Makers of warehouse equipment who sell through dealers need a low-profile lifting robot for small distribution and assembly sites. It drives itself under a loaded stand, lifts it, carries it to the next station and sets it down. Aisles are narrow, so the robot has to turn on the spot while the load above keeps its heading. It finds its way by codes on the floor and on the underside of each stand. People walk in the same aisles.

The stands and the charging docks already exist. Dealers install and service the robots with hand tools, and handle them with a small workshop hoist.

| Need | Target or limit |
|---|---|
| Output | 500 a year |
| Payload | 600 kg, centre of mass up to 800 mm above the floor and 100 mm off centre each way |
| Load stand | flat underside 275 to 285 mm above the floor; four corner legs, 750 mm clear between them both ways |
| Lift | stand's feet at least 20 mm off the floor, within 3 s |
| Turning | on the spot between the stand's legs; load turned against the body at 90°/s or more |
| Speed | at least 1.8 m/s empty, 1.2 m/s loaded |
| Loaded starts and stops | 0.5 m/s² on floors of friction 0.4 |
| Floor | level concrete with 5 mm sills; 5% ramps, empty only |
| Running time | 8 h on a charge |
| Dock | 48 V, two contacts one above the other, 26 mm apart, centred 139 mm above the floor |
| Robot's mass | 150 kg at most |
| Push on a stop button or charge contact | 300 N |
| Enclosure | IP20 |
| Safety | ISO 3691-4; finger gaps of 25 mm at moving parts (ISO 13854) |

**Design reasoning**

**What the stand leaves me**

The lowest stand is 275 mm high and the highest 285 mm, and its feet must rise 20 mm. I set the top at 250 mm and the stroke at 60 mm, so the top reaches 310 mm and lifts the highest stand by 25 mm.

The inner corners of the legs lie 375 × √2 = 530 mm from the centre. Two driven wheels on the centre line let the robot spin about its middle. I make its ends arcs about that point. With the rubber contact edge the radius is 484 mm, which leaves 46 mm to the legs. The body is 686 mm wide, with 32 mm on each side when it drives in.

In height, the base plate's top is at 30 mm, the lift frame lies from 195 to 205 mm, a slewing ring takes the next 30 mm, and a 12 mm plate with 3 mm of rubber ends at 250 mm. All drives and the battery have to stand beside each other under the plate.

**Keeping weight on the drive wheels**

Six wheels on a stiff chassis would lose grip at every floor joint. Sprung drive wheels are the usual answer, but the range of loads defeats them. With about 170 kg of robot the loaded weight is 7.55 kN. Springs that put 2.9 kN on the drive wheels would lift the empty robot, 1.67 kN, off its casters.

So I use rockers, which share the load by leverage. Each side rocker carries a drive wheel in front and a caster behind, and swings on an axle 180 mm behind the wheels. The front casters sit on a cross rocker. The chassis rests on three points and cannot rock on an uneven floor. Driving forward with a centred load, the rockers put about 2,080 N on the two drive wheels, the rocker springs add 540 N, and the drives' own weight adds 250 N. That makes 2,870 N, or 38%. A stop at 0.5 m/s² takes 770 × 0.5 = 385 N, which asks for friction of about 0.14 once the load leans on the front casters. With the load 100 mm forward and 100 mm aside I estimate 0.31.

Three points are less steady than four. In that same stop the combined centre acts 78 mm aside and 111 mm forward, where the support triangle is still at least 108 mm wide to each side.

A load 100 mm aft and aside puts about 4.1 kN on one rocker. The 30 mm axle overhangs its wall by 70 mm there: 287 Nm, or 108 MPa, in hardened 42CrMo4. Going forward, the rear caster takes 56% of the load, 2.3 kN against a rating of 2.45 kN. In reverse its wheels trail 44 mm nearer to the axle and take 65%, about 2.5 kN after the springs' relief. That is slightly over the rating, at 0.05 m/s.

A 5% ramp's foot swings the rockers down by 1.9°, and its crest swings them up by as much. The buffers under the spring seats have 12 mm of free way at 296 mm from the axle, so they touch at 2.3° and leave the springs free to press the wheels down. Steel stops act at 3° down and 2° up.

Each wheel has a 750 W servo with a 15:1 hub gearbox. At 3,000 rpm a 200 mm wheel runs 2.1 m/s. The motor gives 2.4 × 15 × 0.92 = 33 Nm, so the pair pushes 660 N. A loaded start needs 385 N plus about 115 N of rolling drag.

**Lifting 600 kg from a low start**

The moving mass with its load is about 641 kg, or 6.3 kN. A scissor with 300 mm arms, starting with 60 mm between its pivots, would need about 31 kN of horizontal pull. Four screws would fit, but they need a drive to keep them in step.

I choose two cross shafts with 50 mm levers, tied together and pulled by one crank. The two pulled levers stand at right angles to the lifting levers, so the pull stays close to the load over the whole stroke. At mid-stroke the 32 mm crank needs 6.3 kN × 0.032 m = 202 Nm. A 600 W motor and a 200:1 gearbox give 1.9 × 200 × 0.75 = 285 Nm. The stroke ends near the crank's dead centres, where the load turns it back far less, and a brake holds the motor.

The shafts are 35 mm square bars. They clock and drive their levers without welds, and 315 Nm twists them at about 35 MPa. The crank's hub is slit and clamped by two screws as well as keyed. It slides on by hand, so no pressing force passes through the gearbox's bearings.

Four 20 mm rods in PTFE-lined bushings keep the frame on its axis. The bushings have 0.1 mm of play, so the rods can tilt as the structure gives.

**Holding the load's heading**

The load can act 141 mm off centre on the diagonal, and a start adds 29 mm. A slewing ring with a 178 mm race radius keeps that 170 mm inside its balls. A small central bearing would have to hold the load against tipping. The ring is also open in the middle, where a camera on the lift frame reads the stand's code, so no slip ring is needed.

A 400 W servo, a 25:1 gearbox and 27 teeth on 162 give 120°/s and 165 Nm. A 1 m square load of 600 kg has about 100 kg·m², so it gains 1.6 rad/s each second.

**Structure and skin at 500 a year**

The chassis is laser-cut S355, with tenons that place most plates for welding. The seats of bearings, bushings and gearboxes are faced and bored afterwards, so weld distortion does not reach the mechanisms. The load plate is aluminium: about 14 kg, against 40 kg in steel.

The two shells are large and simple, so they are vacuum formed in ABS with 1.5° of draft. The end panels have pockets and screw bosses, which pay for injection moulds. Rubber pads are die cut. Motors, gearboxes, slewing ring, casters, battery and most electronics are bought.

The front deck drops to 176 mm so that the laser scanner looks out over it, under the plate. Nothing scans behind, so reversing is held to 0.05 m/s, where the contact edge can give way until the robot stops.

**Cables, assembly and service**

The servo amplifiers stand outside the chassis walls. The harness runs under the lift in two flat ducts. Clamps hold the cables of the moving motors, with loops behind them for rockers and lift.

The welded chassis first takes cross rocker, axle, lift gearbox and floor electrics. The linkage and lift frame are built on the bench and lowered in. Side rockers, panels, electronics tray and amplifiers follow, then slewing ring, shells, battery, decks, skirts, wheels and load plate. The plate's eight screws lie in gaps between the pads and come out without peeling rubber. The rear deck slides out for the battery plugs and fuse, but a battery change needs the plate off. There is no isolator on the outside, so drives could start on a mechanic: a lockable battery switch must be added at the rear. Only about 36 mm are free between the battery and the switch panel, so its place and the way of its cables are to be worked out.

**Check against the brief**

- Output: the processes are chosen for 500 a year; the rate is to be tested on a first batch.
- Payload: going forward, a start adds about 0.14 kN to a rear caster and its spring takes off as much, so it carries 2.3 of 2.45 kN. That leaves 6% on an estimated mass: not shown, and the maker must confirm the rating at 1.5 m/s. In reverse, with the load fully aft and aside, a rear caster is about 2% over its rating, and more while the robot stops: missed. The axle must move nearer to the wheels, which then take more of the load; the lift's bearing housings and the safety controller must make room. How far is to be worked out, against tipping backward and a wider swing at a ramp's crest. A loaded test must follow.
- Stand: fits, with 25 mm above and 32 mm each side.
- Lift: 25 mm at the highest stand before sag, which is to be measured. The crank turns 140° at 90°/s, about 2 s with ramps, so the time is met.
- Turning: 46 mm to the legs, 120°/s: met.
- Speed: 2.1 m/s empty; loaded limit 1.5 m/s: met.
- Starts and stops: friction 0.31 at worst going forward, by estimate; to be tested.
- Sills: from rest with a centred load, the front casters ask about 1,510 N forward. At friction 0.4 the wheels grip only 2,870 × 0.4 = 1,150 N, and less in reverse: missed. Sills are crossed forward and with a run-up, which is to be tested. With the load forward, moving the axle can't give enough grip from rest, so after a stop at a sill the computer backs the robot off by 200 mm for a new run-up. At 0.5 m/s² it then brings 385 N × 0.2 m = 77 J to the sill, and raising all of its 7.55 kN by 5 mm takes 38 J. The casters' blow against the sill's edge uses up part of the 77 J, so this short run-up is to be tested too, with the load forward.
- Ramps, empty: the foot takes 1.9° of 3° down, the crest 1.9° of 2° up. Less than 1 mm of error in tyre or caster height uses up the rest at the crest, so the rocker stops must allow more than 2° up. The wheels' room under the shells is to be worked out, and the crest to be tested.
- Running time: 48 V × 32 Ah over 8 h allows 192 W on average, and computer, sensors and contactors take nearly 60 W of it. Loaded driving at 1.5 m/s needs 115 N × 1.5 m/s = 173 W at the wheels, more than the 130 W left: missed if it never pauses. I ask the buyer for the share of loaded driving, which must set the battery's size. To be tested on a real route.
- Dock: contacts 26 mm apart, centred 139 mm above the floor: met.
- Mass: about 170 kg by adding up the groups: missed by 20 kg. To save it, slewing ring and chassis must be designed anew, so I ask the buyer whether the dealers' hoists can take 170 kg.
- 300 N push: the steel post behind a stop button sees 122 MPa at its foot, against a yield strength of 355 MPa: met. The plastic round the charge contacts is to be tested.
- IP20: holds from above and the sides. Missed from below, where the base is open round casters and drive wheels, under the floor camera and under the guide rods. Wells and covers must close it there; the wells' room round the swinging casters and rockers is to be worked out, and so is the glare of the camera's LEDs in its cover.
- Finger gap: 20.5 mm between plate and rear deck, lift down: missed. The height under the stand is used up, so the rear deck and the shells' tops must come down by 5 mm: 20.5 + 5 = 25.5 mm, to be measured on formed shells. The guard on the lift frame must reach 5 mm lower too, and the gearbox wall and motor cables beneath it must make room. The drive wheels must be 5 mm smaller and their hubs 2.5 mm lower, or they rub on the shells at a ramp's crest; they still run 2.04 m/s. The scanner's head leaves 23 mm under the plate, so scanner, tray and front deck must come down by 3 mm, if the cross rocker's swing allows it. The tyres turn about 8 mm from the shells' arches: missed too. Covers must close the arches; their room beside the hubs is to be worked out.
- ISO 3691-4: not shown. The safety functions' performance levels are to be worked out; braking, detection of people and stability are to be tested.

**Open points**

The model below doesn't have these changes yet:

- Needed before release: axle, battery switch, wells and covers under the base, lower decks and shells with their guard, lower scanner and tray, smaller drive wheels on lower hubs, covers on the wheel arches, wider rocker stops.
- Waiting for the buyer's answer: mass, share of loaded driving.

design.py (build123d, millimetres) builds the pieces and their assembly, and ends with product, the parts list, where each made piece names the folder of its shop programs. Its other words: bodies: what moves as one, the first standing still; joins: how the copies of a body hold; joints: a tree, each at 0 in the pose drawn; stops: copies that meet at the end of a range; loops: pins that close a linkage; couples: gears, screws, belts and cables; rolls: how it runs on the floor; springs: their two ends; cables: drawn only; order: each copy with the way it comes from, and how far; show: about six seconds of the product at work; along: threaded on before the wire is fixed; bends: pressed aside as the other moves; carries: the load of its use; yearly: how many are made in a year; spec: the ratings, loads, sizes and flows of such a product; drives: what moves each axis; tools: tool points with their payload; unit: two parts of one bought reducer or screw. Part 1 of 4:

FILE: design.py
"""Under-ride warehouse robot for 600 kg: two driven wheels on rockers, a crank lift and a turning load plate.

x runs across, y forward, z up; the origin is on the floor between the drive wheels.
"""
import functools
import re
from math import acos, atan2, cos, degrees, hypot, pi, radians, sin, sqrt, tan

from build123d import *


SIDES = (1, -1)
UPRIGHT = (Align.CENTER, Align.CENTER, Align.MIN)
HANGING = (Align.CENTER, Align.CENTER, Align.MAX)
CLEAR = {3: 3.4, 4: 4.5, 5: 5.5, 6: 6.6, 8: 9}  # clearance holes
PITCH = {3: 0.5, 4: 0.7, 5: 0.8, 6: 1, 8: 1.25, 12: 1.75}
TAP_DRILL = {3: 2.5, 4: 3.3, 5: 4.2, 6: 5, 8: 6.8, 12: 10.2}
SINK = 2.24  # head of an ISO 10642 screw over its thread
LEAD = 0.5  # lead-in chamfer of bores, spigots and shaft ends

# Outline of the body, over the skirt
BODY_R, HALF_W = 473, 332
FACET_D, FACET_A = 441, 59  # corner facets: distance from the centre, bearing from the long axis
SKIRT_Z, SKIRT_TOP, SKIRT_T, SKIRT_BEND = 25, 61, 2, 10
SKIRT_END, SKIRT_SLANT, SKIRT_KNEE, SKIRT_ARC = 83, 101, 36, 36.5
EDGE_Z, EDGE_H, EDGE_OUT, EDGE_END, EDGE_LEAD = 42, 17, 11, 112, 122  # contact edge
EDGE_WALL, EDGE_PLUG = 2.5, 4  # it switches after 2 and gives 6 more; a stop from 0.05 m/s in reverse takes 5
LUG_Y, SHELL_SCREW_Z = 140, 56
FLANK_TAB, END_TAB_A, GROMMET_D = 205, 23, 6
SKIRT_TAB, SKIRT_TAB_BOLT = (24, 20, 5), 11  # screwed from below, so a skirt comes off with its contact edge on it
LUG_T, LUG_DEPTH, LUG_TOP, LUG_FOOT, LUG_BOLT = 12, 12, 63, 7, 19

# Shells and decks
SHELL_IN, SHELL_Z, SHELL_T, DRAFT = 2.2, 50, 4, 1.5
DECK_Z, NOSE_Z, RIM_R, CORNER_R = 212, 176, 8, 20
SEAM_Y, SEAM_GAP = 30, 4
BROW_H, BROW_A = 48, 16  # the leaning facet that carries each light
WEDGE_D, WEDGE_A, WEDGE_TIP, WEDGE_LEAN = 353, 47.5, 348, 57  # the front deck falls away round the scanner
ARCH_R, DISH_R, DISH_DEPTH = 108, 135, 2.5  # a deeper dish would lock on the forming tool
ARCH_UP, WHEEL_NOTCH = 1, 86  # the arch's centre above the wheel's; the base plate's cut-out. Both clear the tyre at the rocker's stops
DECK_IN, DECK_T, HATCH_IN = 28, 2.5, 62  # the decks' thickness and what lies under the plate
POST_D, POST_SCREW = 12, 4
REAR_POSTS = [(s * x, y) for s in SIDES for x, y in ((290, -170), (178, -392))]
FRONT_POSTS = [(s * x, y) for s in SIDES for x, y in ((262, 305), (78, 420))]
LIGHT_LONG, LIGHT_SHORT, LIGHT_H, LIGHT_UP, LIGHT_ALONG = 110, 88, 17, 30, 131
LENS_T, LENS_FLANGE, LENS_BOSS, LED_HOLES, LED_BOARD = 2.5, 1.5, 5, 76, (88, 16)

# End panels
PANEL_T, PANEL_R, PANEL_Z, PANEL_HALF, PANEL_SEAM, PANEL_GAP = 3, 0.8, SKIRT_TOP, 284, 50, 1
PANEL_PLAY = 1.5  # to the shell, and over the skirt: the panels overlap neither, and so take the weldment's error
PANEL_DROP, PANEL_CHAMFER = 9, 37  # below the deck's top; upper outer corners
BUTTON_A, BUTTON_R, BUTTON_HOLE = 30.8, 449, 22.3
POCKET_X = (206, 277)  # its inner wall runs along the mould's pull
REAR_POCKET, REAR_BUTTON_Z = (69, 148), 115
RELEASE_Z, POWER_Z = 92, 126  # brake release and power button, in the left pocket
FRONT_POCKET, FRONT_BUTTON_Z = (69, 127), 98
SCREEN_A, SCREEN_R, SCREEN_X, SCREEN_Z = 17.7, 461, (88, 195), (121, 192)
DOCK_Z, DOCK_MOUTH, DOCK_FLOOR, DOCK_Y, CONTACT_GAP = 139, (76, 88), (42, 54), 441, 26
CONTACT_D, CONTACT_H, CONTACT_STUD = 16, 4.5, 20
CONTACT_WASHER, CONTACT_NUT, LUG_SHEET, LUG_SPRING, LUG_REACH = 1.6, 5.2, 1.2, 1.5, 20  # the lug is gripped between two nuts, clear of the plastic
LUG_SEAT = PANEL_T + CONTACT_WASHER + CONTACT_NUT
OVAL_Z, OVAL, OVAL_Y = 78, (90, 24), 465.5
MOUNT_Y, MOUNT_T, DOCK_T, MOUNT_HALF = 448, 3, 5, 70  # frames that the panels are screwed to
GUSSET_X, GUSSET, GUSSET_TENON = 50, (26, 70), 52  # hold the dock frame square for welding
NOSE_FOOT, NOSE_BOLTS = 28, [(s * 56, 430) for s in SIDES]
BUTTON_POST, BUTTON_SLOT, BLOCK_L = (50, 148, 5), 24, 29  # width, top and thickness of the posts behind the buttons; their contact blocks
REAR_BOSSES = [(s * x, z) for s in SIDES for x, z in ((62, 70), (62, 194), (38, 194), (43, 108), (43, 170))]
FRONT_BOSSES = [(x, z) for x in (-62, 62) for z in (70, 108)]
EYE_Z, EYE = 96, (90, 25, 14)  # depth camera

# Load plate
TOP_Z, PAD_T, PLATE_T = 250, 3, 12
PLATE_R, PLATE_HALF, PLATE_CORNER, PLATE_HOLE = 444, 306, 190, 143
PAD_IN, PAD_R, PAD_GAP, PLATE_BOLT_R, FIXING_R = 3, 165, 14, 212, 245
LABEL, LABEL_Y = (102, 70), 307
PLATE_Z = TOP_Z - PAD_T - PLATE_T
FUNNEL_T, FUNNEL_Z, FUNNEL_TOP, FUNNEL_RADII, FUNNEL_BOLT_R = 1.5, 186, 237, (34, 112, 141), 128

# Drive wheels
WHEEL_R, WHEEL_W, WHEEL_X = 100, 50, 277
BAND_D, RIM_D, HUB_D, WHEEL_BOLT_R, WHEEL_PHASE = 164, 150, 112, 66, 3
RIM_W, BAND_WEB, RIM_PLAY = 31, 4, 0.1
BAND_GROOVES, BAND_GROOVE = (9, 23, 37), (4, 1.5)  # key the tread to its band
HUB_BOLTS = [(y, z) for y in (-52, 52) for z in (-26, 26)]
CAP_SCREWS, CAP_PLUGS, PLUG_D = (30, 12, -5), (36, 2, 72), 5  # radius, count and first angle in the hub's cap
WHEEL_RATIO = 15

# Chassis
BASE_Z, BASE_T = 25, 5
FLOOR = BASE_Z + BASE_T
WALL_X, WALL_T, WALL_REAR, WALL_FRONT, WALL_TOP = 195, 10, -212, 286, 180
FACING = 1  # taken off the pads after welding, measured from the right wall's inside
WALL_FACE, PAD_RADII = WALL_X + WALL_T - FACING, (48, 20)
REAR_WALL_TOP, TRAY_Z, TRAY_T = 76, 115, 5
# A rated lift stresses no weld by more than 80 MPa, against FAT 100: the brace runs from wall to wall, and all cross walls end in horns.
HORN, HORN_TIP, SWEEP_R = (16, 30), 4, 20
BRACE_T, BRACE_TOP, BRACE_PEAK, BRACE_DIP = 12, 70, 105, 51  # under the levers, at the gearbox wall, under the push rod
FRONT_WINDOW, DRIVER_HOLE = (100, 150, 50, 80), 10
RIB_X, RIB_T, PIVOT_LUG_Y = 45, 5, 392
SHELF_X, SHELF_Z, SHELF_HALF, SHELF_PAD = 135, 156, 90, 50
SHELF_FACE = SHELF_Z + WALL_T - FACING
TENON, TENON_PLAY = 20, 0.2  # the plates stand in slots for welding
WALL_TENONS, CROSS_TENONS, SHELF_TENONS, STOP_TENON = (-120, 10, 220), (-40, 40), (-64, 64), 230
REAR_WAYS, BRACE_WAY, SIDE_WAY, WAY_H = [(-180, -120), (-105, -60), (-26, 22), (54, 90), (110, 180)], (76, 160), (98, 146), 20  # cable ways at the floor
CLAMP, CLAMP_BOLTS, FLOOR_CLAMP = (14, 28, 28), [(165, 137), (-90, 132)], (-8, -58)  # grips the cables that flex
DUCT, DUCT_WALL, DUCT_X, DUCT_Y = (75, 145, 16), 1.5, 104.5, 22.5  # carries the harness along the floor, under motors and linkage

# Suspension
# Rated for 600 kg with its centre 800 high and within 100 of the plate's middle, at 0.5 m/s2 on floors of friction 0.4.
# The chassis rests on the axle and the cross pin. The rockers and their springs give the drive wheels 38% of the loaded weight and 70% of the empty:
#   a stop asks friction 0.14 with the load centred, and 0.31 with it 100 forward and 100 aside. The nose stays down in a start with the load 160 aft.
AXLE_Y, AXLE_Z, AXLE_D, AXLE_WASHER = -180, 58, 30, 42
PIVOT_Z, PIVOT_D, ROCK, ROCK_UP = 62, 25, 3, 2  # a drive wheel drops 9 from the chassis, or rises 6
PIVOT_BUSH, AXLE_BUSH = (PIVOT_D, 32, 21.5, 39, 3.5), (AXLE_D, 38, 26, 46, 4)  # bore, outside, length under the flange, flange, its thickness
SLEEVE_D, THRUST_RING, END_PLAY = 48, (38, AXLE_D + 0.2, 7), 0.5
WEB_X, WEB_T, WEB_Z, WEB_FRONT, SLEEVE_END = 245, 15, 50, 61, 270
SLEEVE_X = WALL_FACE + THRUST_RING[2] + END_PLAY + AXLE_BUSH[4]
AXLE_HALF = SLEEVE_END + AXLE_BUSH[4] + END_PLAY
STOP_Y, STOP_T, STOP_TOP, TONGUE_TOP = 66, 12, 86, 64  # a steel jaw round each rocker's tongue
KEEPER_T, KEEPER_IN, KEEPER_BOLTS = 5, 9, [(-14, -20), (14, -20)]
KEEPER_Y = AXLE_Y + (AXLE_D - PIVOT_D) / 2
CASTER_H, CASTER_PLATE, CASTER_HOLES, CASTER_R, TRAIL, CASTER_ROOM = 90, 80, 60, 32.5, 22, 62
REAR_CASTER, FRONT_CASTER = (WEB_X + WEB_T / 2, -300), (135, 352)
SPRING_Y, SPRING_ROD_D = 116, 16
SPRING_D, SPRING_WIRE, SPRING_COILS, SPRING_FREE, SPRING_L = 26, 3.2, 9, 85, 62  # 10 N/mm: 230 N as fitted, 75 to 335 at the stops
SPRING_SEAT, SPRING_HOLE, SPRING_RECESS = (36, 52, 10), 19, (27, 2)
HOOK_Y, HOOK_L = STOP_Y + STOP_T + 4, 12  # the tongue's end stands up in a notch of the spring's seat
SPRING_Z = TONGUE_TOP + SPRING_SEAT[2] - SPRING_RECESS[1]
SPRING_TOP, SPRINGS = SPRING_Z + SPRING_L, [(s * (WEB_X + WEB_T / 2), SPRING_Y) for s in SIDES]
ROCKER_BUFFER = (32, SPRING_ROD_D - 0.2, 22)  # grips its rod; it lets the wheel drop into a ramp's foot, and from 2.3 degrees on brakes a nose that rises
CASTERS = [(s * x, y) for x, y in (REAR_CASTER, FRONT_CASTER) for s in SIDES]
BEAM_T, BLOCK_W = 12, 44
BLOCK_Y = (WALL_FRONT + END_PLAY + PIVOT_BUSH[4], PIVOT_LUG_Y - END_PLAY - PIVOT_BUSH[4])

# Lift
STROKE, ARM, LINK, THROW, PUSH_ROD, LIFT_RATIO = 60, 50, 86, 32, 109, 200
SHAFT_YS, SHAFT_Z, JOURNAL_X, BEARING_W = (-158, 110), 120, 171, 23
SHAFT_W, SHAFT_PLAY, LEVER_HUB = 35, 0.06, 34  # the square bar clocks and drives the levers, with no weld
SHAFT_CHAMFER, LEVER_CORNER = 2, 1.5  # the bar's corners are milled off: 46.7 across, in the levers' 48.3
DIMPLE, LEVER_SCREW = (6.2, 1), 16  # a set screw in its dimple places each lever along the bar
LEVER_T, LINK_T, EYE_R, PIN_D, LINK_PLAY = 15, 12, 15, 16, 0.4
LINK_GAP = 1 + LINK_PLAY  # a bush's flange and the play
LIFT_X, TIE_X, PUSH_X = 130, 45, 85  # outer faces of the levers
FORK_X = PUSH_X + LINK_GAP + LINK_T + LINK_PLAY + LEVER_T  # two levers fork the push rod: its 6.5 kN bear on their eyes with 15 MPa
LEVER_SEATS = [*[(s, x, turn) for x, turn in ((TIE_X, 90), (LIFT_X, 0)) for s in SIDES], *[(-1, x, 270) for x in (PUSH_X, FORK_X)]]
CRANK_Y, CRANK_Z, CRANK_T, GEAR_WALL_X, LIFT_GEAR_L = 218, 92, 40, -26, 118
LIFT_GEAR_D, LIFT_GEAR_SPIGOT, TURN_GEAR_SPIGOT = 110, 70, 50
HOUSING_D, HOUSING_FLANGE, HOUSING_BOLT_R = 64, 6, 39
FRAME_Z, FRAME_T, FRAME_R, FRAME_HOLE = 195, 10, 200, 140
PILOT_H, PILOT_PLAY, TENON_H = 2, 0.03, 8  # facing the frame leaves a pilot for the slewing ring
GUIDE_X, GUIDE_Y, GUIDE_D, BUSHING_L, BUSHING_BOLT_R = 160, 65, 20, 42, 21.5
GUIDES = [(sx * GUIDE_X, sy * GUIDE_Y) for sx in SIDES for sy in SIDES]
BUSHING_D, BUSHING_Z = 32, SHELF_FACE + 8 - BUSHING_L
BUSHING_PLAY = 0.1  # the plain bushings let the rods tilt as the chassis and the lift linkage give under load
BOSS_D, BOSS_H, BOSS_SPIGOT, SOCKET = 32, 20, 24, 18  # each guide rod stands in a bored socket
ROD_TOP = FRAME_Z - BOSS_H + SOCKET
WASHER_D, WASHER_T, CUSHION_T = 32, 6, 5  # the cushions take the 1.7 mm from the stroke's end to the crank's dead centre
ROD_Z = BUSHING_Z - STROKE - CUSHION_T
SENSOR_ZS, SENSOR_GAP = [ROD_Z - WASHER_T / 2 + z for z in (0, STROKE)], 1
RISE, REACH = STROKE / 2, sqrt(ARM**2 - (STROKE / 2) ** 2)
SWING = degrees(atan2(RISE, REACH))  # the levers stand this far from their middle when the lift is down
LIFT_PINS = [(y + REACH, SHAFT_Z - RISE) for y in SHAFT_YS]
FRAME_PINS = [(y, z + LINK) for y, z in LIFT_PINS]
TIE_PINS = [(y + RISE, SHAFT_Z + REACH) for y in SHAFT_YS]
PUSH_PIN = (SHAFT_YS[1] - RISE, SHAFT_Z - REACH)
SPAN = hypot(PUSH_PIN[0] - CRANK_Y, PUSH_PIN[1] - CRANK_Z)
CRANK_A = degrees(atan2(PUSH_PIN[1] - CRANK_Z, PUSH_PIN[0] - CRANK_Y) + acos((SPAN**2 + THROW**2 - PUSH_ROD**2) / (2 * SPAN * THROW)))
CRANK_PIN = (CRANK_Y + THROW * cos(radians(CRANK_A)), CRANK_Z + THROW * sin(radians(CRANK_A)))

# Turntable
MODULE, RING_TEETH, PINION_TEETH, BACKLASH, TURN_RATIO = 2.5, 162, 27, 0.15, 25
RING_Z, RING_BORE, RACE_R, RING_BOLT_R = FRAME_Z + FRAME_T, 154, 178, 165
PINION_Y, PINION_Z, PINION_W = -MODULE * (RING_TEETH + PINION_TEETH) / 2, RING_Z + 2, 15
TURN_MOTOR_Z, TURN_GEAR = 112, 62

# Servo motors: flange, length, spigot, bolt circle, screw, shaft, shaft length, key
DRIVE_MOTOR = (80, 175, 70, 90, 6, 19, 35, 6)  # long, for a brake that stops the loaded robot: 435 J a wheel from 1.5 m/s
LIFT_MOTOR = (80, 130, 70, 90, 6, 19, 35, 6)
TURN_MOTOR = (60, 128, 50, 70, 5, 14, 30, 5)
DRIVE_PLUGS, LIFT_PLUGS = 20, 92  # behind the flange

# Electrics: length, width and height of each unit, and where it stands
BATTERY, BATTERY_Y, SHEET_T, STRAP_W = (320, 130, 164), -347, 2, 30
FOAM_T, FOAM_SQUEEZE = 3, 1  # under the strap
AMPLIFIER, AMPLIFIERS = (120, 34, 96), [(s * x, 212) for s in SIDES for x in (252, 290)]
CONVERTER, CONVERTER_AT = (100, 60, 34), (0, 68)
SAFETY, SAFETY_AT = (110, 60, 34), (-108, -127)
FUSE, FUSE_AT, POWER_PITCH = (36, 36, 34), (159, -246), 60
CONTACTOR, CONTACTORS = (36, 36, 46), [(FUSE_AT[0] - k * POWER_PITCH, FUSE_AT[1]) for k in (1, 2)]
TERMINAL, TERMINAL_Z, TERMINAL_BOLT = (12, 11, 12), 13, 24  # blocks on the flanks of fuse and contactors, tapped M5 from above
BUSBAR, BUSBAR_HOLES = (23, 16, 2), [(s * (POWER_PITCH / 2 - TERMINAL_BOLT), 0) for s in SIDES]
BUSBARS, OUTLET = [(x + POWER_PITCH / 2, y) for x, y in CONTACTORS], (CONTACTORS[1][0] - TERMINAL_BOLT, CONTACTORS[1][1])
PRECHARGE, PRECHARGE_AT = (50, 20, 16), (-45, -266)
CHARGE_FUSE, CHARGE_FUSE_AT = (30, 20, 24), (100, -430)
CHOPPER, CHOPPER_AT = (80, 62, 30), (-152, 218)
BUS, BUS_AT = (110, 36, 30), (29, -125)
SPEAKER, SPEAKER_AT = (48, 48, 20), (-120, -246)
COMPUTER, COMPUTER_AT = (76, 120, 40), (-118, 342)
RADIO, RADIO_AT = (56, 44, 22), (0, 312)
BOARD, BOARD_AT, BOARD_LIFT = (120, 90), (118, 335), 8
SCANNER_Y, SCANNER_W, SCANNER_HEAD, SCANNER_H, SCANNER_FOOT, SCAN_H = 392, 80, 66, 80, 34, 51
# The beam leaves 183 above the floor, over the front deck. With that deck off, three threaded bushes aim it down to 150 at 2.5 m:
#   50 under the 200 test piece of ISO 3691-4, of which the rated load takes 3. They give 3 degrees each way; drawn level
AIM_T, AIM_GAP, AIM_BUSH, AIM_WASHER, AIM_BUSHES = 8, 4, (10, 9), (15, 5.3, 2), [(44, 28), (44, -28), (-51, 0)]
SCANNER_Z = TRAY_Z + TRAY_T + AIM_GAP + AIM_T
CAMERA_W, CAMERA_L, CAMERA_BOLTS, CAMERA_Z = 44, 34, 34, 70
EAR = 7  # a unit's screws stand this far beyond its ends

# A guard on the lift frame slides in the deck's opening and still fills it at full stroke; nothing stands up under the plate
GUARD_R, GUARD_ARC, GUARD_HALF, GUARD_H, GUARD_SEAM, GUARD_PLAY = 227, 160, 40, 76, 1, 4
GUARD_FACET_D, GUARD_FACET_A = 235, 30  # its front corners pass round the bearing housings
GUARD_Z, GUARD_NOTCHES = 192, [(-124, -93), (149, 165)]  # its middle; where it dips into the side walls
GUARD_EARS, GUARD_FRONT_EAR, GUARD_FLANK_EAR, GUARD_EAR_W = (105, 145), 45, 110, 20
GUARD_BOLT_Y, GUARD_BOLT_Z, GUARD_TAP = PINION_Y - 12, FRAME_Z + FRAME_T / 2, 10

# Sockets on each unit
BATTERY_SOCKETS = [(x, BATTERY[1] / 2, 140) for x in (FUSE_AT[0] - 9, BUSBARS[1][0], 110)] + [(x, -BATTERY[1] / 2, 140) for x in (-94, -70)]
CHARGE_X, CHARGE_ZS = -24, (182, 190)
AMPLIFIER_SOCKETS = [(x, y, AMPLIFIER[2]) for y in (8, -8) for x in (-48, -24, 0, 24, 48)]
CONVERTER_SOCKETS = [(x, CONVERTER[1] / 2, 7) for x in range(-40, 41, 16)]
SAFETY_TOP_SOCKETS = [(x, y, SAFETY[2]) for y in (4, 23) for x in (-48, 9, 27, 45)]  # open to a finger from above, beside the lift's lever
SAFETY_SOCKETS = [(13 * k - 45.5, SAFETY[1] / 2, 11) for k in range(8)]
FUSE_SOCKETS = [(s * 9, s * 9, FUSE[2]) for s in SIDES]
CONTACTOR_SOCKETS = [(0, -9, CONTACTOR[2])]
BUS_SOCKETS = [(x - BUS_AT[0], -BUS[1] / 2, 7) for x in (OUTLET[0], BUSBARS[1][0])] + [(x, BUS[1] / 2, 7) for x in range(-45, 46, 18)]
PRECHARGE_SOCKETS, CHARGE_FUSE_SOCKETS = ([(s * 8, 0, size[2]) for s in SIDES] for size in (PRECHARGE, CHARGE_FUSE))
CHOPPER_SOCKETS = [(x, 0, CHOPPER[2]) for x in (10, 28)]
SPEAKER_SOCKETS, RADIO_SOCKETS = [(0, 0, SPEAKER[2])], [(0, 6, RADIO[2])]
COMPUTER_SOCKETS = [(-COMPUTER[0] / 2, y, 24) for y in (-51, -35, -19, 19, 35, 51)] + [(0, -COMPUTER[1] / 2, 20)]
SCANNER_SOCKETS = [(SCANNER_W / 2, 0, 20), (0, -SCANNER_W / 2, 20)]
CAMERA_SOCKET, SCREEN_SOCKET = (0, -CAMERA_W / 2, 10 - CAMERA_L), (0, -18, -13)
BOARD_PLUGS = [(x, y) for y in (-38, 38) for x in (-43.5, -29, -14.5, 0, 14.5, 29, 43.5)] + [(-50, y) for y in (0, 20)]


def ring_of(radius, count, start=0):
    return [(radius * cos(radians(start + 360 * k / count)), radius * sin(radians(start + 360 * k / count))) for k in range(count)]


def square_of(pitch, x=0, y=0):
    return [(x + i * pitch / 2, y + j * pitch / 2) for i in SIDES for j in SIDES]


def ears(size, centre, turned=False):
    reach = size[0] / 2 + EAR
    return [(centre[0], centre[1] + s * reach) if turned else (centre[0] + s * reach, centre[1]) for s in SIDES]


def skirt_seat(side, end, bearing, distance, along):
    """A place at floor level under a flat of the skirt's outside; its z looks out, its y up."""
    s, c = sin(radians(bearing)), cos(radians(bearing))
    return Plane((side * (distance * s - along * c), end * (distance * c + along * s), 0), x_dir=(-end * c, side * s, 0), z_dir=(side * s, end * c, 0))


PLATE_BOLTS = ring_of(PLATE_BOLT_R, 8, 22.5)
RING_BOLTS = ring_of(RING_BOLT_R, 12)
FUNNEL_BOLTS = ring_of(FUNNEL_BOLT_R, 4, 45)
HOUSING_BOLTS = ring_of(HOUSING_BOLT_R, 4, 45)
BUSHING_BOLTS = ring_of(BUSHING_BOLT_R, 4, 45)
LIFT_GEAR_BOLTS = ring_of(47, 8, 22.5)
TURN_GEAR_BOLTS = ring_of(35, 4, 45)
STRAP_BOLTS = [(s * (BATTERY[0] / 2 + 17), BATTERY_Y) for s in SIDES]
LUGS = [skirt_seat(s, end, 90, HALF_W, LUG_Y) for end in (-1, 1) for s in SIDES]
LUG_BOLTS = [tuple(seat.from_local_coords((0, 0, -SKIRT_T - LUG_BOLT)))[:2] for seat in LUGS]
END_TAB_D = sqrt((BODY_R - SKIRT_T) ** 2 - (SKIRT_TAB[0] / 2) ** 2) + SKIRT_T  # a chord of the skirt's arc
TABS = [skirt_seat(s, end, *flat) for end in (-1, 1) for flat in ((90, HALF_W, FLANK_TAB), (END_TAB_A, END_TAB_D, 0)) for s in SIDES]
TAB_BOLTS = [tuple(seat.from_local_coords((0, 0, -SKIRT_T - SKIRT_TAB_BOLT)))[:2] for seat in TABS]
BRACKET_BOLTS = [(s * 56, 0) for s in SIDES]
FLOOR_BOLTS = [
    *(p for c in AMPLIFIERS for p in ears(AMPLIFIER, c, True)), *ears(CONVERTER, CONVERTER_AT), *ears(SAFETY, SAFETY_AT),
    *ears(FUSE, FUSE_AT, True), *(p for c in CONTACTORS for p in ears(CONTACTOR, c, True)), *ears(BUS, BUS_AT), *ears(SPEAKER, SPEAKER_AT),
    *ears(PRECHARGE, PRECHARGE_AT), *ears(CHARGE_FUSE, CHARGE_FUSE_AT), *ears(CHOPPER, CHOPPER_AT, True)]
TRAY_BOLTS = [(x, WALL_FRONT - WALL_T / 2) for x in (-150, -70, 70, 150)]
TRAY_UNIT_BOLTS = [*ears(COMPUTER, COMPUTER_AT, True), *ears(RADIO, RADIO_AT)]
BOARD_HOLES = [(i * (BOARD[0] / 2 - 5), j * (BOARD[1] / 2 - 5)) for i in SIDES for j in SIDES]
BOARD_BOLTS = [(BOARD_AT[0] + x, BOARD_AT[1] + y) for x, y in BOARD_HOLES]
SCANNER_BOLTS, AIM_BOLTS = square_of(44), [(x, SCANNER_Y + y) for x, y in AIM_BUSHES]
EYE_BOLTS = [(s * 22.5, EYE_Z) for s in SIDES]


# ---- Features that many pieces share

def circles(points, d):
    """Cuts round holes in the open sketch."""
    with Locations(*points):
        Circle(d / 2, mode=Mode.SUBTRACT)


def window(x0, x1, y0, y1, r, mode=Mode.SUBTRACT):
    """Cuts a rectangle with round corners in the open sketch."""
    with Locations(((x0 + x1) / 2, (y0 + y1) / 2)):
        RectangleRounded(abs(x1 - x0), abs(y1 - y0), r, mode=mode)


def drill(points, z, d, depth, plane=Plane.XY):
    """Cuts holes down from height z in the open part."""
    with Locations(*[plane * Pos(x, y, z) for x, y in points]):
        Cylinder(d / 2, depth, align=HANGING, mode=Mode.SUBTRACT)


def countersink(points, z, screw, plane=Plane.XY):
    """Cuts 90 degree seats for countersunk screws down from height z in the open part."""
    depth = (SINK * screw - CLEAR[screw]) / 2
    with Locations(*[plane * Pos(x, y, z) for x, y in points]):
        Cone(CLEAR[screw] / 2, SINK * screw / 2, depth, align=HANGING, mode=Mode.SUBTRACT)


def lead_in(points, d, top=None, bottom=None):
    """Chamfers the mouths of bores in the open part, in the faces at these heights."""
    for z, turn in ((top, 0), (bottom, 180)):
        if z is not None:
            with Locations(*[Pos(x, y, z) * Rot(turn, 0, 0) for x, y in points]):
                Cone(d / 2 - LEAD, d / 2 + LEAD, 2 * LEAD, align=HANGING, mode=Mode.SUBTRACT)


def spigot(d, height):
    """A round pilot on z = 0, with a lead-in at its end; a negative height hangs."""
    nose = height - LEAD * (1 if height > 0 else -1)
    return Solid.revolve(half_section([(0, 0), (d / 2, 0), (d / 2, nose), (d / 2 - LEAD, height), (0, height)]).face(), 360, Axis.Z)


def tenons(places, z, depth):
    """Adds tenons below height z to the open sketch."""
    with Locations(*[(x, z) for x in places]):
        Rectangle(TENON, depth, align=(Align.CENTER, Align.MAX))


def mortises(points, thickness, turn=0):
    """Cuts the slots for tenons that run along x, or with a turn of 90 along y, in the open sketch."""
    with Locations(*points):
        Rectangle(TENON + TENON_PLAY, thickness + TENON_PLAY, rotation=turn, mode=Mode.SUBTRACT)


def end_threads(length, top=8, depth=18, foot=None):
    """Cuts a tapped hole into each end of the open part."""
    for plane, z, d in ((Plane.XY, length, top), (Plane.YX, 0, foot or top)):
        drill([(0, 0)], z, d, depth, plane)
        drill([(0, 0)], z, TAP_DRILL[d], depth + 5, plane)


def half_section(points):
    """The sketch of a turned piece from its (radius, z) corners."""
    with BuildSketch(Plane.XZ) as section:
        Polygon(*points, align=None)
    return section.sketch


def keyed(d, key, proud, play=0):
    """A shaft's section with its DIN 6885 key toward +x, or the bore that takes it."""
    with BuildSketch() as section:
        Circle(d / 2)
        Rectangle(d / 2 + proud, key + play, align=(Align.MIN, Align.CENTER))
    return section.sketch


def two_eyes(r0, r1, length):
    """The outline of a lever: two circles and their tangents."""
    lean = acos((r0 - r1) / length)
    with BuildSketch() as outline:
        Circle(r0)
        with Locations((length, 0)):
            Circle(r1)
        c, s = cos(lean), sin(lean)
        Polygon((r0 * c, -r0 * s), (length + r1 * c, -r1 * s), (length + r1 * c, r1 * s), (r0 * c, r0 * s), align=None)
    return outline.sketch


def teeth(count, start):
    """An involute spur gear's outline, 20 degrees, with a tooth at the angle start."""
    pitch_r = MODULE * count / 2
    base, tip, root = pitch_r * cos(radians(20)), pitch_r + MODULE, pitch_r - 1.25 * MODULE
    involute = lambda r: tan(acos(base / r)) - acos(base / r)
    half = lambda r: (pi * MODULE / 2 - BACKLASH) / (2 * pitch_r) + involute(pitch_r) - involute(max(r, base))
    foot = max(root, base)
    edges = []
    for k in range(count):
        middle = radians(start) + 2 * pi * k / count
        spot = lambda r, side, turn=0: (r * cos(middle + turn + side * half(r)), r * sin(middle + turn + side * half(r)))
        for side in SIDES:
            edges.append(Edge.make_three_point_arc(spot(foot, side), spot((foot + tip) / 2, side), spot(tip, side)))
            if foot > root:
                edges.append(Edge.make_line(spot(root, side), spot(foot, side)))
        edges += [Edge.make_line(spot(tip, -1), spot(tip, 1)), Edge.make_line(spot(root, 1), spot(root, -1, 2 * pi / count))]
    return Face(Wire(edges))


def leaning(bearing, distance, z, tilt):
    """A plane that faces outward at a bearing from +y, and leans in by tilt above height z."""
    a, t = radians(bearing), radians(tilt)
    return Plane((distance * sin(a), distance * cos(a), z), x_dir=(-cos(a), sin(a), 0), z_dir=(sin(a) * cos(t), cos(a) * cos(t), sin(t)))


def plan(inset, corner=12):
    """The body's outline from above, drawn in by inset."""
    with BuildSketch() as outline:
        Circle(BODY_R - inset)
        Rectangle(2 * (HALF_W - inset), 2 * BODY_R + 10, mode=Mode.INTERSECT)
        for s in SIDES:
            Rectangle(3 * BODY_R, 2 * (FACET_D - inset), rotation=s * FACET_A, mode=Mode.INTERSECT)
        fillet([v for v in outline.vertices() if abs(v.Y) > 100], corner)
    return outline.sketch


# ---- Shells, decks, skirt and lights; the rear shell is drawn like the front one, and turned round

def shell_radius(z, wall=0):
    return BODY_R - SHELL_IN - wall - (z - SHELL_Z) * tan(radians(DRAFT))


def brow(side, top):
    z = top - BROW_H
    return leaning(side * FACET_A, shell_radius(z) - BODY_R + FACET_D, z, BROW_A)


def light_plane(side, top):
    """The middle of a light, on the outside of the shell."""
    plane = brow(side, top)
    return plane.shift_origin(plane.from_local_coords((side * LIGHT_ALONG, LIGHT_UP, 0)))


def dish_plane(side, lean=DRAFT):
    """The wheel's centre on the outside of the shell's flank."""
    return leaning(side * 90, shell_radius(WHEEL_R) - BODY_R + HALF_W, WHEEL_R, lean)


def wedge_planes():
    return [leaning(a, d, NOSE_Z, WEDGE_LEAN) for a, d in ((WEDGE_A, WEDGE_D), (-WEDGE_A, WEDGE_D), (0, WEDGE_TIP))]


@functools.cache
def hull(front, wall, z0, y0):
    """A shell's body from height z0 up and from y0 on; with a wall, the room inside it."""
    top = DECK_Z - wall
    with BuildPart() as body:
        with Locations((0, 0, z0)):
            Cone(shell_radius(z0, wall), shell_radius(top, wall), top - z0, rotation=(0, 0, -90), align=UPRIGHT)
        split(bisect_by=Plane.XZ.offset(-y0), keep=Keep.BOTTOM)
        for s in SIDES:
            for bearing, distance in ((90, HALF_W), (FACET_A, FACET_D)):
                split(bisect_by=leaning(s * bearing, distance - SHELL_IN - wall, SHELL_Z, DRAFT), keep=Keep.BOTTOM)
        fillet([e for e in body.edges() if e.bounding_box().size.Z > 100 and e.center().Y > 250], CORNER_R - wall)
        for s in SIDES:
            split(bisect_by=brow(s, NOSE_Z if front else DECK_Z).offset(-wall), keep=Keep.BOTTOM)
        if front:
            with BuildPart(mode=Mode.SUBTRACT):
                with Locations((0, 0, NOSE_Z - wall)):
                    Box(1200, 1200, 100, align=UPRIGHT)
                with BuildPart(mode=Mode.SUBTRACT):
                    Box(1400, 1400, 400, align=UPRIGHT)
                    for plane in wedge_planes():
                        split(bisect_by=plane.offset(-wall), keep=Keep.BOTTOM)
            for z, radius in ((NOSE_Z, 15 + wall), (DECK_Z, 20 - wall)):
                level = body.edges().filter_by(GeomType.LINE).filter_by_position(Axis.Z, z - wall - 0.01, z - wall + 0.01)
                fillet([e for e in level if e.center().Y > y0 + 1 and e.bounding_box().size.X > 100], radius)
        roof = [e for f in body.faces() if f.normal_at().Z > 0.6 for e in f.edges()]
        fillet([e for e in roof if roof.count(e) == 1 and e.center().Y > y0 + 1], RIM_R - wall)
    return body.part


def light_outline(grow=0):
    with BuildSketch() as outline:
        a, b, h = LIGHT_LONG / 2 + 1.2 * grow, LIGHT_SHORT / 2 + 0.3 * grow, LIGHT_H / 2 + grow
        Polygon((-b, -h), (b, -h), (a, h), (-a, h), align=None)
        fillet(outline.vertices(), 2.5 + grow)
    return outline.sketch


def panel_corners(top, x0, x1, z0, grow=0):
    """The corners of a panel between x0 and x1, or of the opening that takes all of an end's panels."""
    seam = PANEL_PLAY - PANEL_GAP / 2
    z1, left, right = top - PANEL_DROP + grow, x0 - grow - seam * (x0 > -PANEL_HALF), x1 + grow + seam * (x1 < PANEL_HALF)
    cut = PANEL_CHAMFER + 0.6 * grow
    return [(left, z0 - grow), (right, z0 - grow), *([(right, z1 - cut), (right - cut, z1)] if x1 == PANEL_HALF else [(right, z1)]),
            *([(left + cut, z1), (left, z1 - cut)] if x0 == -PANEL_HALF else [(left, z1)])]


def panel_opening(top):
    with BuildSketch() as outline:
        Polygon(*panel_corners(top, -PANEL_HALF, PANEL_HALF, SHELL_Z - 5), align=None)
        fillet(outline.vertices(), 6)
    return outline.sketch


def hatch(front):
    """The openings in a shell's top."""
    with BuildSketch() as outline:
        if front:
            add(keyhole(SHEET_T + GUARD_PLAY))
            window(-160, 160, 360, 404, 15, Mode.ADD)
            window(-56, 56, SCANNER_Y - 37, SCANNER_Y + 37, 6, Mode.ADD)  # bares the scanner's aiming screws
        else:
            Circle(BODY_R - DECK_IN - 4)
            Rectangle(BATTERY[0] + 8, 2 * BODY_R, mode=Mode.INTERSECT)  # the battery lifts out here, with plate and deck off
            fillet(outline.vertices(), 6)
            add(plan(HATCH_IN, 30))
    return outline.sketch


def shell_start(front):
    return SEAM_GAP / 2 + (SEAM_Y if front else -SEAM_Y)


def shell_posts(front):
    return FRONT_POSTS if front else [(-x, -y) for x, y in REAR_POSTS]


def shell(front):
    top, y0 = NOSE_Z if front else DECK_Z, shell_start(front)
    with BuildPart() as p:
        add(hull(front, 0, SHELL_Z, y0))
        add(hull(front, SHELL_T, SHELL_Z - 10, y0 - 20), mode=Mode.SUBTRACT)
        extrude(Plane.XY.offset(top - 10) * hatch(front), amount=60, dir=(0, 0, 1), mode=Mode.SUBTRACT)
        drill(shell_posts(front), top + 1, CLEAR[5], SHELL_T + 2)
        extrude(Plane.XZ.offset(-340) * panel_opening(top), amount=150, dir=(0, 1, 0), mode=Mode.SUBTRACT)
        for s in SIDES:
            extrude(light_plane(s, top).offset(1) * light_outline(), amount=SHELL_T + 2, dir=-light_plane(s, top).z_dir, mode=Mode.SUBTRACT)
            with Locations(dish_plane(s).offset(-1.25 * DISH_DEPTH)):
                Cone(ARCH_R - (DISH_R - ARCH_R) / 4, 2 * DISH_R - ARCH_R, 2.25 * DISH_DEPTH, rotation=(0, 0, -90), align=UPRIGHT, mode=Mode.SUBTRACT)
            drill([(0, ARCH_UP)], 10, 2 * ARCH_R, 30, dish_plane(s, -DRAFT))
            drill([(s * LUG_Y, SHELL_SCREW_Z - WHEEL_R)], 1, CLEAR[4], SHELL_T + 3, dish_plane(s))
    return p.part


def make_rear_shell():
    return shell(False)


def make_front_shell():
    return shell(True)


def make_rear_deck():
    """Open toward the front: it slides out from under the plate, over battery plugs and fuse."""
    with BuildPart() as p:
        with BuildSketch():
            add(plan(DECK_IN, 60))
            split(bisect_by=Plane.XZ.offset(shell_start(False)), keep=Keep.TOP)
            add(keyhole(SHEET_T + GUARD_PLAY), mode=Mode.SUBTRACT)
            circles(REAR_POSTS, CLEAR[POST_SCREW])
        extrude(amount=DECK_T)
        countersink(REAR_POSTS, DECK_T, POST_SCREW)
    return p.part


def make_front_deck():
    with BuildPart() as p:
        with BuildSketch() as outline:
            add(plan(DECK_IN, 60))
            with BuildSketch(mode=Mode.SUBTRACT):
                Rectangle(1200, 1200)
                for bearing, distance in ((WEDGE_A, WEDGE_D), (-WEDGE_A, WEDGE_D), (0, WEDGE_TIP - 2)):
                    split(bisect_by=leaning(bearing, distance + 6, 0, 0), keep=Keep.BOTTOM)
            fillet(outline.vertices().group_by(Axis.Y)[0], 4)
            circles([(0, SCANNER_Y)], SCANNER_HEAD + 6)
            circles(FRONT_POSTS, CLEAR[POST_SCREW])
        extrude(amount=DECK_T)
        countersink(FRONT_POSTS, DECK_T, POST_SCREW)
    return p.part


def deck_post(length):
    """A pillar with a thread in each end."""
    with BuildPart() as p:
        Cylinder(POST_D / 2, length, align=UPRIGHT)
        chamfer(p.edges().filter_by(GeomType.CIRCLE), 0.3)
        end_threads(length, POST_SCREW, 10)
    return p.part


def make_rear_post():
    return deck_post(DECK_Z - SHELL_T - FLOOR)


def make_front_post():
    return deck_post(NOSE_Z - SHELL_T - FLOOR)


def skirt_runs():
    """The inside of the skirt from its middle to one end: (straight, bend radius, bend angle) in turn, and the y where the last straight begins."""
    r, facet, arc = BODY_R - SKIRT_T, radians(FACET_A), radians(SKIRT_ARC)
    first = (FACET_D - SKIRT_T - SKIRT_BEND - (r - SKIRT_BEND) * cos(facet - arc)) / sin(facet - arc)
    x, y = (r - SKIRT_BEND) * sin(arc) + first * cos(arc), (r - SKIRT_BEND) * cos(arc) - first * sin(arc)
    second = (HALF_W - SKIRT_T - SKIRT_BEND - x) / cos(facet)
    return [(0, r, SKIRT_ARC), (first, SKIRT_BEND, FACET_A - SKIRT_ARC), (second, SKIRT_BEND, 90 - FACET_A)], y - second * sin(facet)


def skirt_line(out, end):
    """The line that lies out from the skirt's inside, from one wheel round the end to the other."""
    runs, _ = skirt_runs()
    here, heading, edges = Vector(0, BODY_R - SKIRT_T + out), 0, []
    way = lambda a: Vector(cos(radians(a)), -sin(radians(a)))
    for straight, radius, angle in runs:
        if straight:
            edges.append(Edge.make_line(here, here := here + way(heading) * straight))
        centre = here + way(heading + 90) * (radius + out)
        edges.append(Edge.make_three_point_arc(here, *(here := centre + way(heading + k * angle - 90) * (radius + out) for k in (0.5, 1))))
        heading += angle
    edges.append(Edge.make_line(here, (here.X, end)))
    return edges + [e.mirror(Plane.YZ) for e in edges]


def make_skirt():
    # Its slanted ends have no inward return, so it clears the hanging wheel and slides off past the shell
    with BuildPart() as p:
        with BuildSketch(Plane.XY.offset(SKIRT_Z)):
            for out, mode in ((SKIRT_T, Mode.ADD), (0, Mode.SUBTRACT)):
                x = HALF_W - SKIRT_T + out
                add(Face(Wire([*skirt_line(out, SKIRT_END), Edge.make_line((-x, SKIRT_END), (x, SKIRT_END))])), mode=mode)
        extrude(amount=SKIRT_TOP - SKIRT_Z, dir=(0, 0, 1))
        with BuildSketch(Plane.YZ):
            Polygon((SKIRT_END, SKIRT_KNEE), (SKIRT_SLANT, SKIRT_TOP), (SKIRT_END, SKIRT_TOP), align=None)
            with Locations((LUG_Y, SHELL_SCREW_Z)):
                Circle(CLEAR[4] / 2)
            with Locations((EDGE_LEAD, EDGE_Z)):
                Circle(GROMMET_D / 2)
        extrude(amount=BODY_R, both=True, mode=Mode.SUBTRACT)
    return p.part


def make_skirt_tab():
    """Drawn from the edge that is welded to the skirt."""
    with BuildPart() as p:
        with BuildSketch() as outline:
            Rectangle(*SKIRT_TAB[:2], align=(Align.CENTER, Align.MIN))
            fillet(outline.vertices().group_by(Axis.Y)[-1], 5)
            circles([(0, SKIRT_TAB_BOLT)], 5)
        extrude(amount=SKIRT_TAB[2])
    return p.part


def edge_body(wall, end):
    """The contact edge's outside; with a wall, its hollow."""
    with BuildPart() as p:
        with BuildSketch(Plane((HALF_W, end, 0), x_dir=(1, 0, 0), z_dir=(0, -1, 0))) as section:
            Rectangle(EDGE_OUT - wall, EDGE_H - 2 * wall, align=(Align.MIN, Align.CENTER))
            fillet(section.vertices().group_by(Axis.X)[-1], EDGE_H / 2 - 0.5 - wall)
        sweep(path=Wire(skirt_line(SKIRT_T, end)))
    return p.part


def make_contact_edge():
    """A hollow rubber switch strip, closed by a rounded plug at each end."""
    with BuildPart() as p:
        add(edge_body(0, EDGE_END))
        fillet([e for e in p.edges().group_by(Axis.Y)[0] if abs(e.center().X) > HALF_W + 1], 2)
        add(edge_body(EDGE_WALL, EDGE_END + EDGE_PLUG), mode=Mode.SUBTRACT)
    return p.part


def make_lens():
    """z = 0 is its outer face, flush with the shell."""
    back = SHELL_T + LENS_FLANGE
    with BuildPart() as p:
        loft([Pos(0, 0, -SHELL_T) * light_outline(-0.15), light_outline(-0.3)])
        loft([Pos(0, 0, -back) * light_outline(1.25), Pos(0, 0, -SHELL_T) * light_outline(1.3)])
        with BuildSketch(Plane.XY.offset(-back)) as pocket:
            a, b, h = LIGHT_LONG / 2 - 3, LIGHT_SHORT / 2 - 1, LIGHT_H / 2 - 1.7
            Polygon((-b, -h), (b, -h), (a, h), (-a, h), align=None)
            fillet(pocket.vertices(), 1.2)
        extrude(amount=back - LENS_T, taper=2, mode=Mode.SUBTRACT)
        with Locations(*[(s * LED_HOLES / 2, 0, -LENS_T) for s in SIDES]):
            Cone(2.85, 3, back + LENS_BOSS - LENS_T, align=HANGING)
        fillet(p.edges().filter_by_position(Axis.Z, -LENS_T - 0.01, -LENS_T + 0.01), 0.8)
        with Locations(*[(s * LED_HOLES / 2, 0, -back - LENS_BOSS) for s in SIDES]):
            Cone(1.2, 1.1, LENS_BOSS + 2.5, align=UPRIGHT, mode=Mode.SUBTRACT)
    return p.part


def make_light_board():
    with BuildPart() as p:
        with BuildSketch():
            RectangleRounded(*LED_BOARD, 1)
            circles([(s * LED_HOLES / 2, 0) for s in SIDES], 3.2)
        extrude(amount=1.6)
    return p.part


# ---- End panels, all drawn facing -y, which is the way their moulds open

def facing(bearing, radius, z):
    """A plane that looks out of the panel, at a bearing from -y toward +x."""
    return leaning(180 - bearing, radius, z, 0)


def drafted(x0, x1, z0, z1, r, y, draft, reach=70):
    """A plug along y with these sizes at y, which narrows inward by draft."""
    ends = []
    for k in SIDES:
        grow = k * reach * tan(radians(draft))
        with BuildSketch(Plane.XZ.offset(y + k * reach)) as end:
            window(x0 - grow, x1 + grow, z0 - grow, z1 + grow, r + grow, Mode.ADD)
        ends.append(end.sketch.face().outer_wire())
    return Solid.make_loft(ends, ruled=True)


def floored(plug, floor, wall):
    """Cuts a plug off at a pocket's floor, and rounds the corners there."""
    with BuildPart() as pocket:
        add(plug)
        split(bisect_by=floor, keep=Keep.TOP)
        fillet(pocket.faces().filter_by(floor).edges(), PANEL_R + wall)
    return pocket.part


def button_pocket(side, heights, wall):
    x0, x1 = sorted(side * x for x in POCKET_X)
    plug = drafted(x0 - wall, x1 + wall, heights[0] - wall, heights[1] + wall, 4 + wall, 400, 1.5)
    return floored(plug, facing(side * BUTTON_A, BUTTON_R - wall, 0), wall)


def screen_pocket(wall):
    plug = drafted(SCREEN_X[0] - wall, SCREEN_X[1] + wall, SCREEN_Z[0] - wall, SCREEN_Z[1] + wall, 3 + wall, 440, 3, 35)
    return floored(plug, facing(SCREEN_A, SCREEN_R - wall, 0), wall)


def dock_pockets(wall):
    mouth_y = shell_radius(DOCK_Z)
    with BuildPart() as funnel:
        for y in (DOCK_Y - wall, BODY_R + 2):
            share = (y - DOCK_Y) / (mouth_y - DOCK_Y)
            with BuildSketch(Plane.XZ.offset(y)), Locations((0, DOCK_Z)):
                Ellipse(*((f + (m - f) * share) / 2 + 1.15 * wall for f, m in zip(DOCK_FLOOR, DOCK_MOUTH)))
        loft()
        fillet(funnel.faces().sort_by(Axis.Y)[-1].edges(), PANEL_R + wall)
    a, h = OVAL[0] / 2 + wall, OVAL[1] / 2 + wall
    return [funnel.part, drafted(-a, a, OVAL_Z - h, OVAL_Z + h, h - 0.5, OVAL_Y - wall + 5, 1, 5)]


def panel_cone(wall):
    return Solid.make_cone(shell_radius(0, wall), shell_radius(240, wall), 240, Plane(origin=(0, 0, 0), x_dir=(0, 1, 0), z_dir=(0, 0, 1)))

def panel_body(name, wall):
    """All that lies behind a panel's face; with a wall, behind its back."""
    pockets = {"screen": lambda: [button_pocket(1, REAR_POCKET, wall), screen_pocket(wall)], "switch": lambda: [button_pocket(-1, REAR_POCKET, wall)],
               "dock": lambda: dock_pockets(wall), "front": lambda: [button_pocket(s, FRONT_POCKET, wall) for s in SIDES]}[name]()
    with BuildPart() as body:
        add(panel_cone(wall))
        add(pockets, mode=Mode.SUBTRACT)
        if name != "dock" or not wall:  # behind the dock panel its two pockets run into each other
            fillet([e for mouth in body.faces().filter_by(GeomType.CONE).sort_by(SortBy.AREA)[-1].inner_wires() for e in mouth.edges()], PANEL_R)
    return body.part


PANELS = {  # deck height, from x, to x, bosses
    "screen": (DECK_Z, PANEL_SEAM, PANEL_HALF, REAR_BOSSES), "switch": (DECK_Z, -PANEL_HALF, -PANEL_SEAM, REAR_BOSSES),
    "dock": (DECK_Z, -PANEL_SEAM, PANEL_SEAM, REAR_BOSSES), "front": (NOSE_Z, -PANEL_HALF, PANEL_HALF, FRONT_BOSSES)}


@functools.cache
def moulded_panel(name):
    """A panel as it leaves the mould; the buttons' holes are drilled afterwards."""
    top, x0, x1, bosses = PANELS[name]
    with BuildPart() as p:
        for y, grow in ((BODY_R + 2, -PANEL_PLAY), (335, -PANEL_PLAY - 1.5)):
            with BuildSketch(Plane.XZ.offset(y)) as outline:
                Polygon(*panel_corners(top, x0, x1, PANEL_Z, grow), align=None)
                if corners := [v for v in outline.vertices() if abs(v.X) > PANEL_HALF / 2 and v.Y > REAR_POCKET[0]]:
                    fillet(corners, 6 + grow)
        loft(ruled=True)
        add(panel_body(name, 0), mode=Mode.INTERSECT)
        add(panel_body(name, PANEL_T), mode=Mode.SUBTRACT)
        for x, z in (b for b in bosses if x0 < b[0] < x1):
            length = sqrt(shell_radius(z, PANEL_T / 2) ** 2 - x**2) - MOUNT_Y
            with Locations(Plane.XZ.offset(MOUNT_Y) * Pos(x, z)):
                Cone(3.5, 3.8, length, align=UPRIGHT)
                fillet(p.edges(Select.NEW), PANEL_R)
                Cone(1.45, 1.3, length - 2, align=UPRIGHT, mode=Mode.SUBTRACT)
        if name == "screen":
            add(drafted(SCREEN_X[0] + 8, SCREEN_X[1] - 8, SCREEN_Z[0] + 6, SCREEN_Z[1] - 6, 1.5, 440, -1.5, 30), mode=Mode.SUBTRACT)
            add(drafted(255, 266, 74, 104, 5, 367, -1.5, 10), mode=Mode.SUBTRACT)  # vent beside the stop button
        if name == "dock":
            add(drafted(-7, 7, OVAL_Z - 7, OVAL_Z + 7, 2, OVAL_Y, -1.5, 10), mode=Mode.SUBTRACT)
            drill([(0, DOCK_Z + s * CONTACT_GAP / 2) for s in SIDES], DOCK_Y + 1, CLEAR[6], PANEL_T + 2, Plane.XZ)
        if name == "front":
            add(drafted(-42, 42, EYE_Z - 10, EYE_Z + 10, 8, 465, -1.5, 10), mode=Mode.SUBTRACT)
    return p.part


BUTTON_SEATS = {"screen": [facing(BUTTON_A, BUTTON_R, REAR_BUTTON_Z)], "switch": [facing(-BUTTON_A, BUTTON_R, z) for z in (POWER_Z, RELEASE_Z)], "dock": [],
                "front": [facing(s * BUTTON_A, BUTTON_R, FRONT_BUTTON_Z) for s in SIDES]}


def panel(name):
    with BuildPart() as p:
        add(moulded_panel(name))
        for seat in BUTTON_SEATS[name]:
            drill([(0, 0)], 1, BUTTON_HOLE, PANEL_T + 2, seat)
    return p.part


def make_screen_panel():
    return panel("screen")


def make_switch_panel():
    return panel("switch")


def make_dock_panel():
    return panel("dock")


def make_front_panel():
    return panel("front")


def make_oval_bezel():
    with BuildPart() as p:
        with BuildSketch():
            SlotOverall(OVAL[0] - 1, OVAL[1] - 1)
            SlotOverall(OVAL[0] - 8, OVAL[1] - 8, mode=Mode.SUBTRACT)
        extrude(amount=3)
    return p.part


def make_charge_contact():
    """A pad on an M6 stud."""
    r = CONTACT_D / 2
    with BuildPart() as p:
        revolve(half_section([(0, -CONTACT_STUD), (2.4, -CONTACT_STUD), (3, 0.6 - CONTACT_STUD), (3, -2), (2.3, -2), (2.3, 0),
                              (r, 0), (r, CONTACT_H - 1.5), (r - 1.5, CONTACT_H), (0, CONTACT_H)]), Axis.Z)
    return p.part


# ---- Load plate, pads and camera funnel

def plate_outline(inset=0):
    with BuildSketch() as outline:
        Circle(PLATE_R - inset)
        Rectangle(2 * (PLATE_HALF - inset), 2 * PLATE_R + 10, mode=Mode.INTERSECT)
        fillet(outline.vertices(), PLATE_CORNER - inset)
    return outline.sketch


def make_load_plate():
    with BuildPart() as p:
        with BuildSketch():
            add(plate_outline())
            Circle(PLATE_HOLE, mode=Mode.SUBTRACT)
            circles(PLATE_BOLTS, CLEAR[8])
            circles(ring_of(FIXING_R, 4), 12)  # M12 for the locating pins of a load carrier; the robot is hoisted in slings
        extrude(amount=PLATE_T)
        countersink(PLATE_BOLTS, PLATE_T, 8)
    return p.part


def pad(bearing):
    """The eighth of the rubber top whose middle lies at this bearing from +y."""
    with BuildPart() as p:
        with BuildSketch() as outline:
            add(plate_outline(PAD_IN))
            Circle(PAD_R, mode=Mode.SUBTRACT)
            for s in SIDES:
                split(bisect_by=leaning(bearing + s * 112.5, -PAD_GAP / 2, 0, 0), keep=Keep.BOTTOM)
            sharp = [v for v in outline.vertices() if abs(abs((degrees(atan2(v.X, v.Y)) - bearing)) - 22.5) < 3]
            fillet(sharp, 6)
            circles(PLATE_BOLTS, 22)
            circles(ring_of(FIXING_R, 4), 16)
            if bearing == 0:
                window(-LABEL[0] / 2, LABEL[0] / 2, LABEL_Y - LABEL[1] / 2, LABEL_Y + LABEL[1] / 2, 3)
        extrude(amount=PAD_T)
    return p.part


def make_end_pad():
    return pad(0)


def make_corner_pad():
    return pad(45)


def make_side_pad():
    return pad(90)


def make_funnel():
    """z = 0 is the underside of its floor, which carries the upward camera."""
    floor, mouth, rim = FUNNEL_RADII
    height = FUNNEL_TOP - FUNNEL_Z
    slip = FUNNEL_T * tan(atan2(height, mouth - floor) / 2)
    with BuildPart() as p:
        revolve(half_section([(13, 0), (floor + slip, 0), (mouth + slip, height), (rim, height), (rim, height + FUNNEL_T),
                              (mouth, height + FUNNEL_T), (floor, FUNNEL_T), (13, FUNNEL_T)]), Axis.Z)
        drill(FUNNEL_BOLTS, height + FUNNEL_T, CLEAR[4], FUNNEL_T)
        drill(square_of(CAMERA_BOLTS), FUNNEL_T, CLEAR[3], FUNNEL_T)
    return p.part


# ---- Wheels; z = 0 is the tyre's inner face

def band_grooves():
    """The rings that the tread fills in its band."""
    return [Pos(0, 0, z) * tube(BAND_D, BAND_D - 2 * BAND_GROOVE[1], BAND_GROOVE[0]) for z in BAND_GROOVES]


def make_tyre():
    with BuildPart() as p:
        Cylinder(WHEEL_R, WHEEL_W, align=UPRIGHT)
        fillet(p.edges().filter_by(GeomType.CIRCLE), 5)
        drill([(0, 0)], WHEEL_W, BAND_D, WHEEL_W)
        add(band_grooves())
    return p.part


def make_tyre_band():
    """The wheel screws clamp its web between rim and hub, and so drive it."""
    r, bore, eye, top = BAND_D / 2, RIM_D / 2, HUB_D / 2 + 0.5, WHEEL_W - RIM_W
    with BuildPart() as p:
        revolve(half_section([(bore + 0.5, 0), (r, 0), (r, WHEEL_W), (bore + 0.5, WHEEL_W), (bore, WHEEL_W - 0.5), (bore, top), (eye, top),
                              (eye, top - BAND_WEB), (bore, top - BAND_WEB), (bore, 0.5)]), Axis.Z)
        drill(ring_of(WHEEL_BOLT_R, 6), top, CLEAR[6], BAND_WEB)
        add(band_grooves(), mode=Mode.SUBTRACT)
    return p.part


def make_rim():
    r, bore = (RIM_D - RIM_PLAY) / 2, (HUB_D + RIM_PLAY) / 2  # centres the band on the hub
    with BuildPart() as p:
        revolve(half_section([(bore + 0.5, 0), (r - 0.5, 0), (r, 0.5), (r, RIM_W - 0.5), (r - 0.5, RIM_W), (bore + 1, RIM_W), (bore, RIM_W - 1), (bore, 0.5)]), Axis.Z)
        drill(ring_of(WHEEL_BOLT_R, 6), RIM_W, CLEAR[6], RIM_W)
        drill(ring_of(WHEEL_BOLT_R, 6), RIM_W, 11, 9)
    return p.part


# ---- Welded chassis; upright plates are drawn in (y, z) or (x, z)

def make_base_plate():
    with BuildPart() as p:
        with BuildSketch():
            add(plan(SKIRT_T + 0.3))
            for s in SIDES:
                window(s * (WHEEL_X - 5), s * (HALF_W + 20), -WHEEL_NOTCH, WHEEL_NOTCH, 8)
            circles(CASTERS, 2 * CASTER_ROOM)
            circles([(0, 0)], 70)  # the floor camera looks through here
            circles([SPEAKER_AT], 36)
            circles(GUIDES, WASHER_D + 4)
            window(-115, 115, BATTERY_Y - 48, BATTERY_Y + 48, 20)  # closed by the battery tray
            mortises([(s * (WALL_X + WALL_T / 2), y) for s in SIDES for y in WALL_TENONS] + [(GEAR_WALL_X + FACING - WALL_T / 2, CRANK_Y)], WALL_T, 90)
            mortises([(x, WALL_FRONT - WALL_T / 2) for x in CROSS_TENONS], WALL_T)
            mortises([(x, BRACE_Y + BRACE_T / 2) for x in CROSS_TENONS], BRACE_T)
            mortises([(x, WALL_REAR + RIB_T / 2) for x in CROSS_TENONS], RIB_T)
            mortises([(x, DOCK_T / 2 - MOUNT_Y) for x in CROSS_TENONS], DOCK_T)
            for a in (BUTTON_A, -BUTTON_A, 180 + BUTTON_A, 180 - BUTTON_A):
                mortises(ring_of(BUTTON_R - PANEL_T - BUTTON_POST[2] / 2, 1, 90 + a), BUTTON_POST[2], a)
            mortises([(s * STOP_TENON, STOP_Y + STOP_T / 2) for s in SIDES], STOP_T)
            circles([*FLOOR_BOLTS, *STRAP_BOLTS, *BRACKET_BOLTS, *LUG_BOLTS, *NOSE_BOLTS, FLOOR_CLAMP], 5)
            circles(REAR_POSTS + FRONT_POSTS, CLEAR[POST_SCREW])
            circles(TAB_BOLTS, CLEAR[5])
            circles(SPRINGS, CLEAR[6])
        extrude(amount=BASE_T)
        countersink(REAR_POSTS + FRONT_POSTS, 0, POST_SCREW, Plane.XY.rotated((0, 180, 0)))
        countersink(TAB_BOLTS, 0, 5, Plane.XY.rotated((0, 180, 0)))
        countersink(SPRINGS, 0, 6, Plane.XY.rotated((0, 180, 0)))
    return p.part


WALL_SEATS, AXLE_SEAT = [(y, SHAFT_Z) for y in SHAFT_YS], [(AXLE_Y, AXLE_Z)]
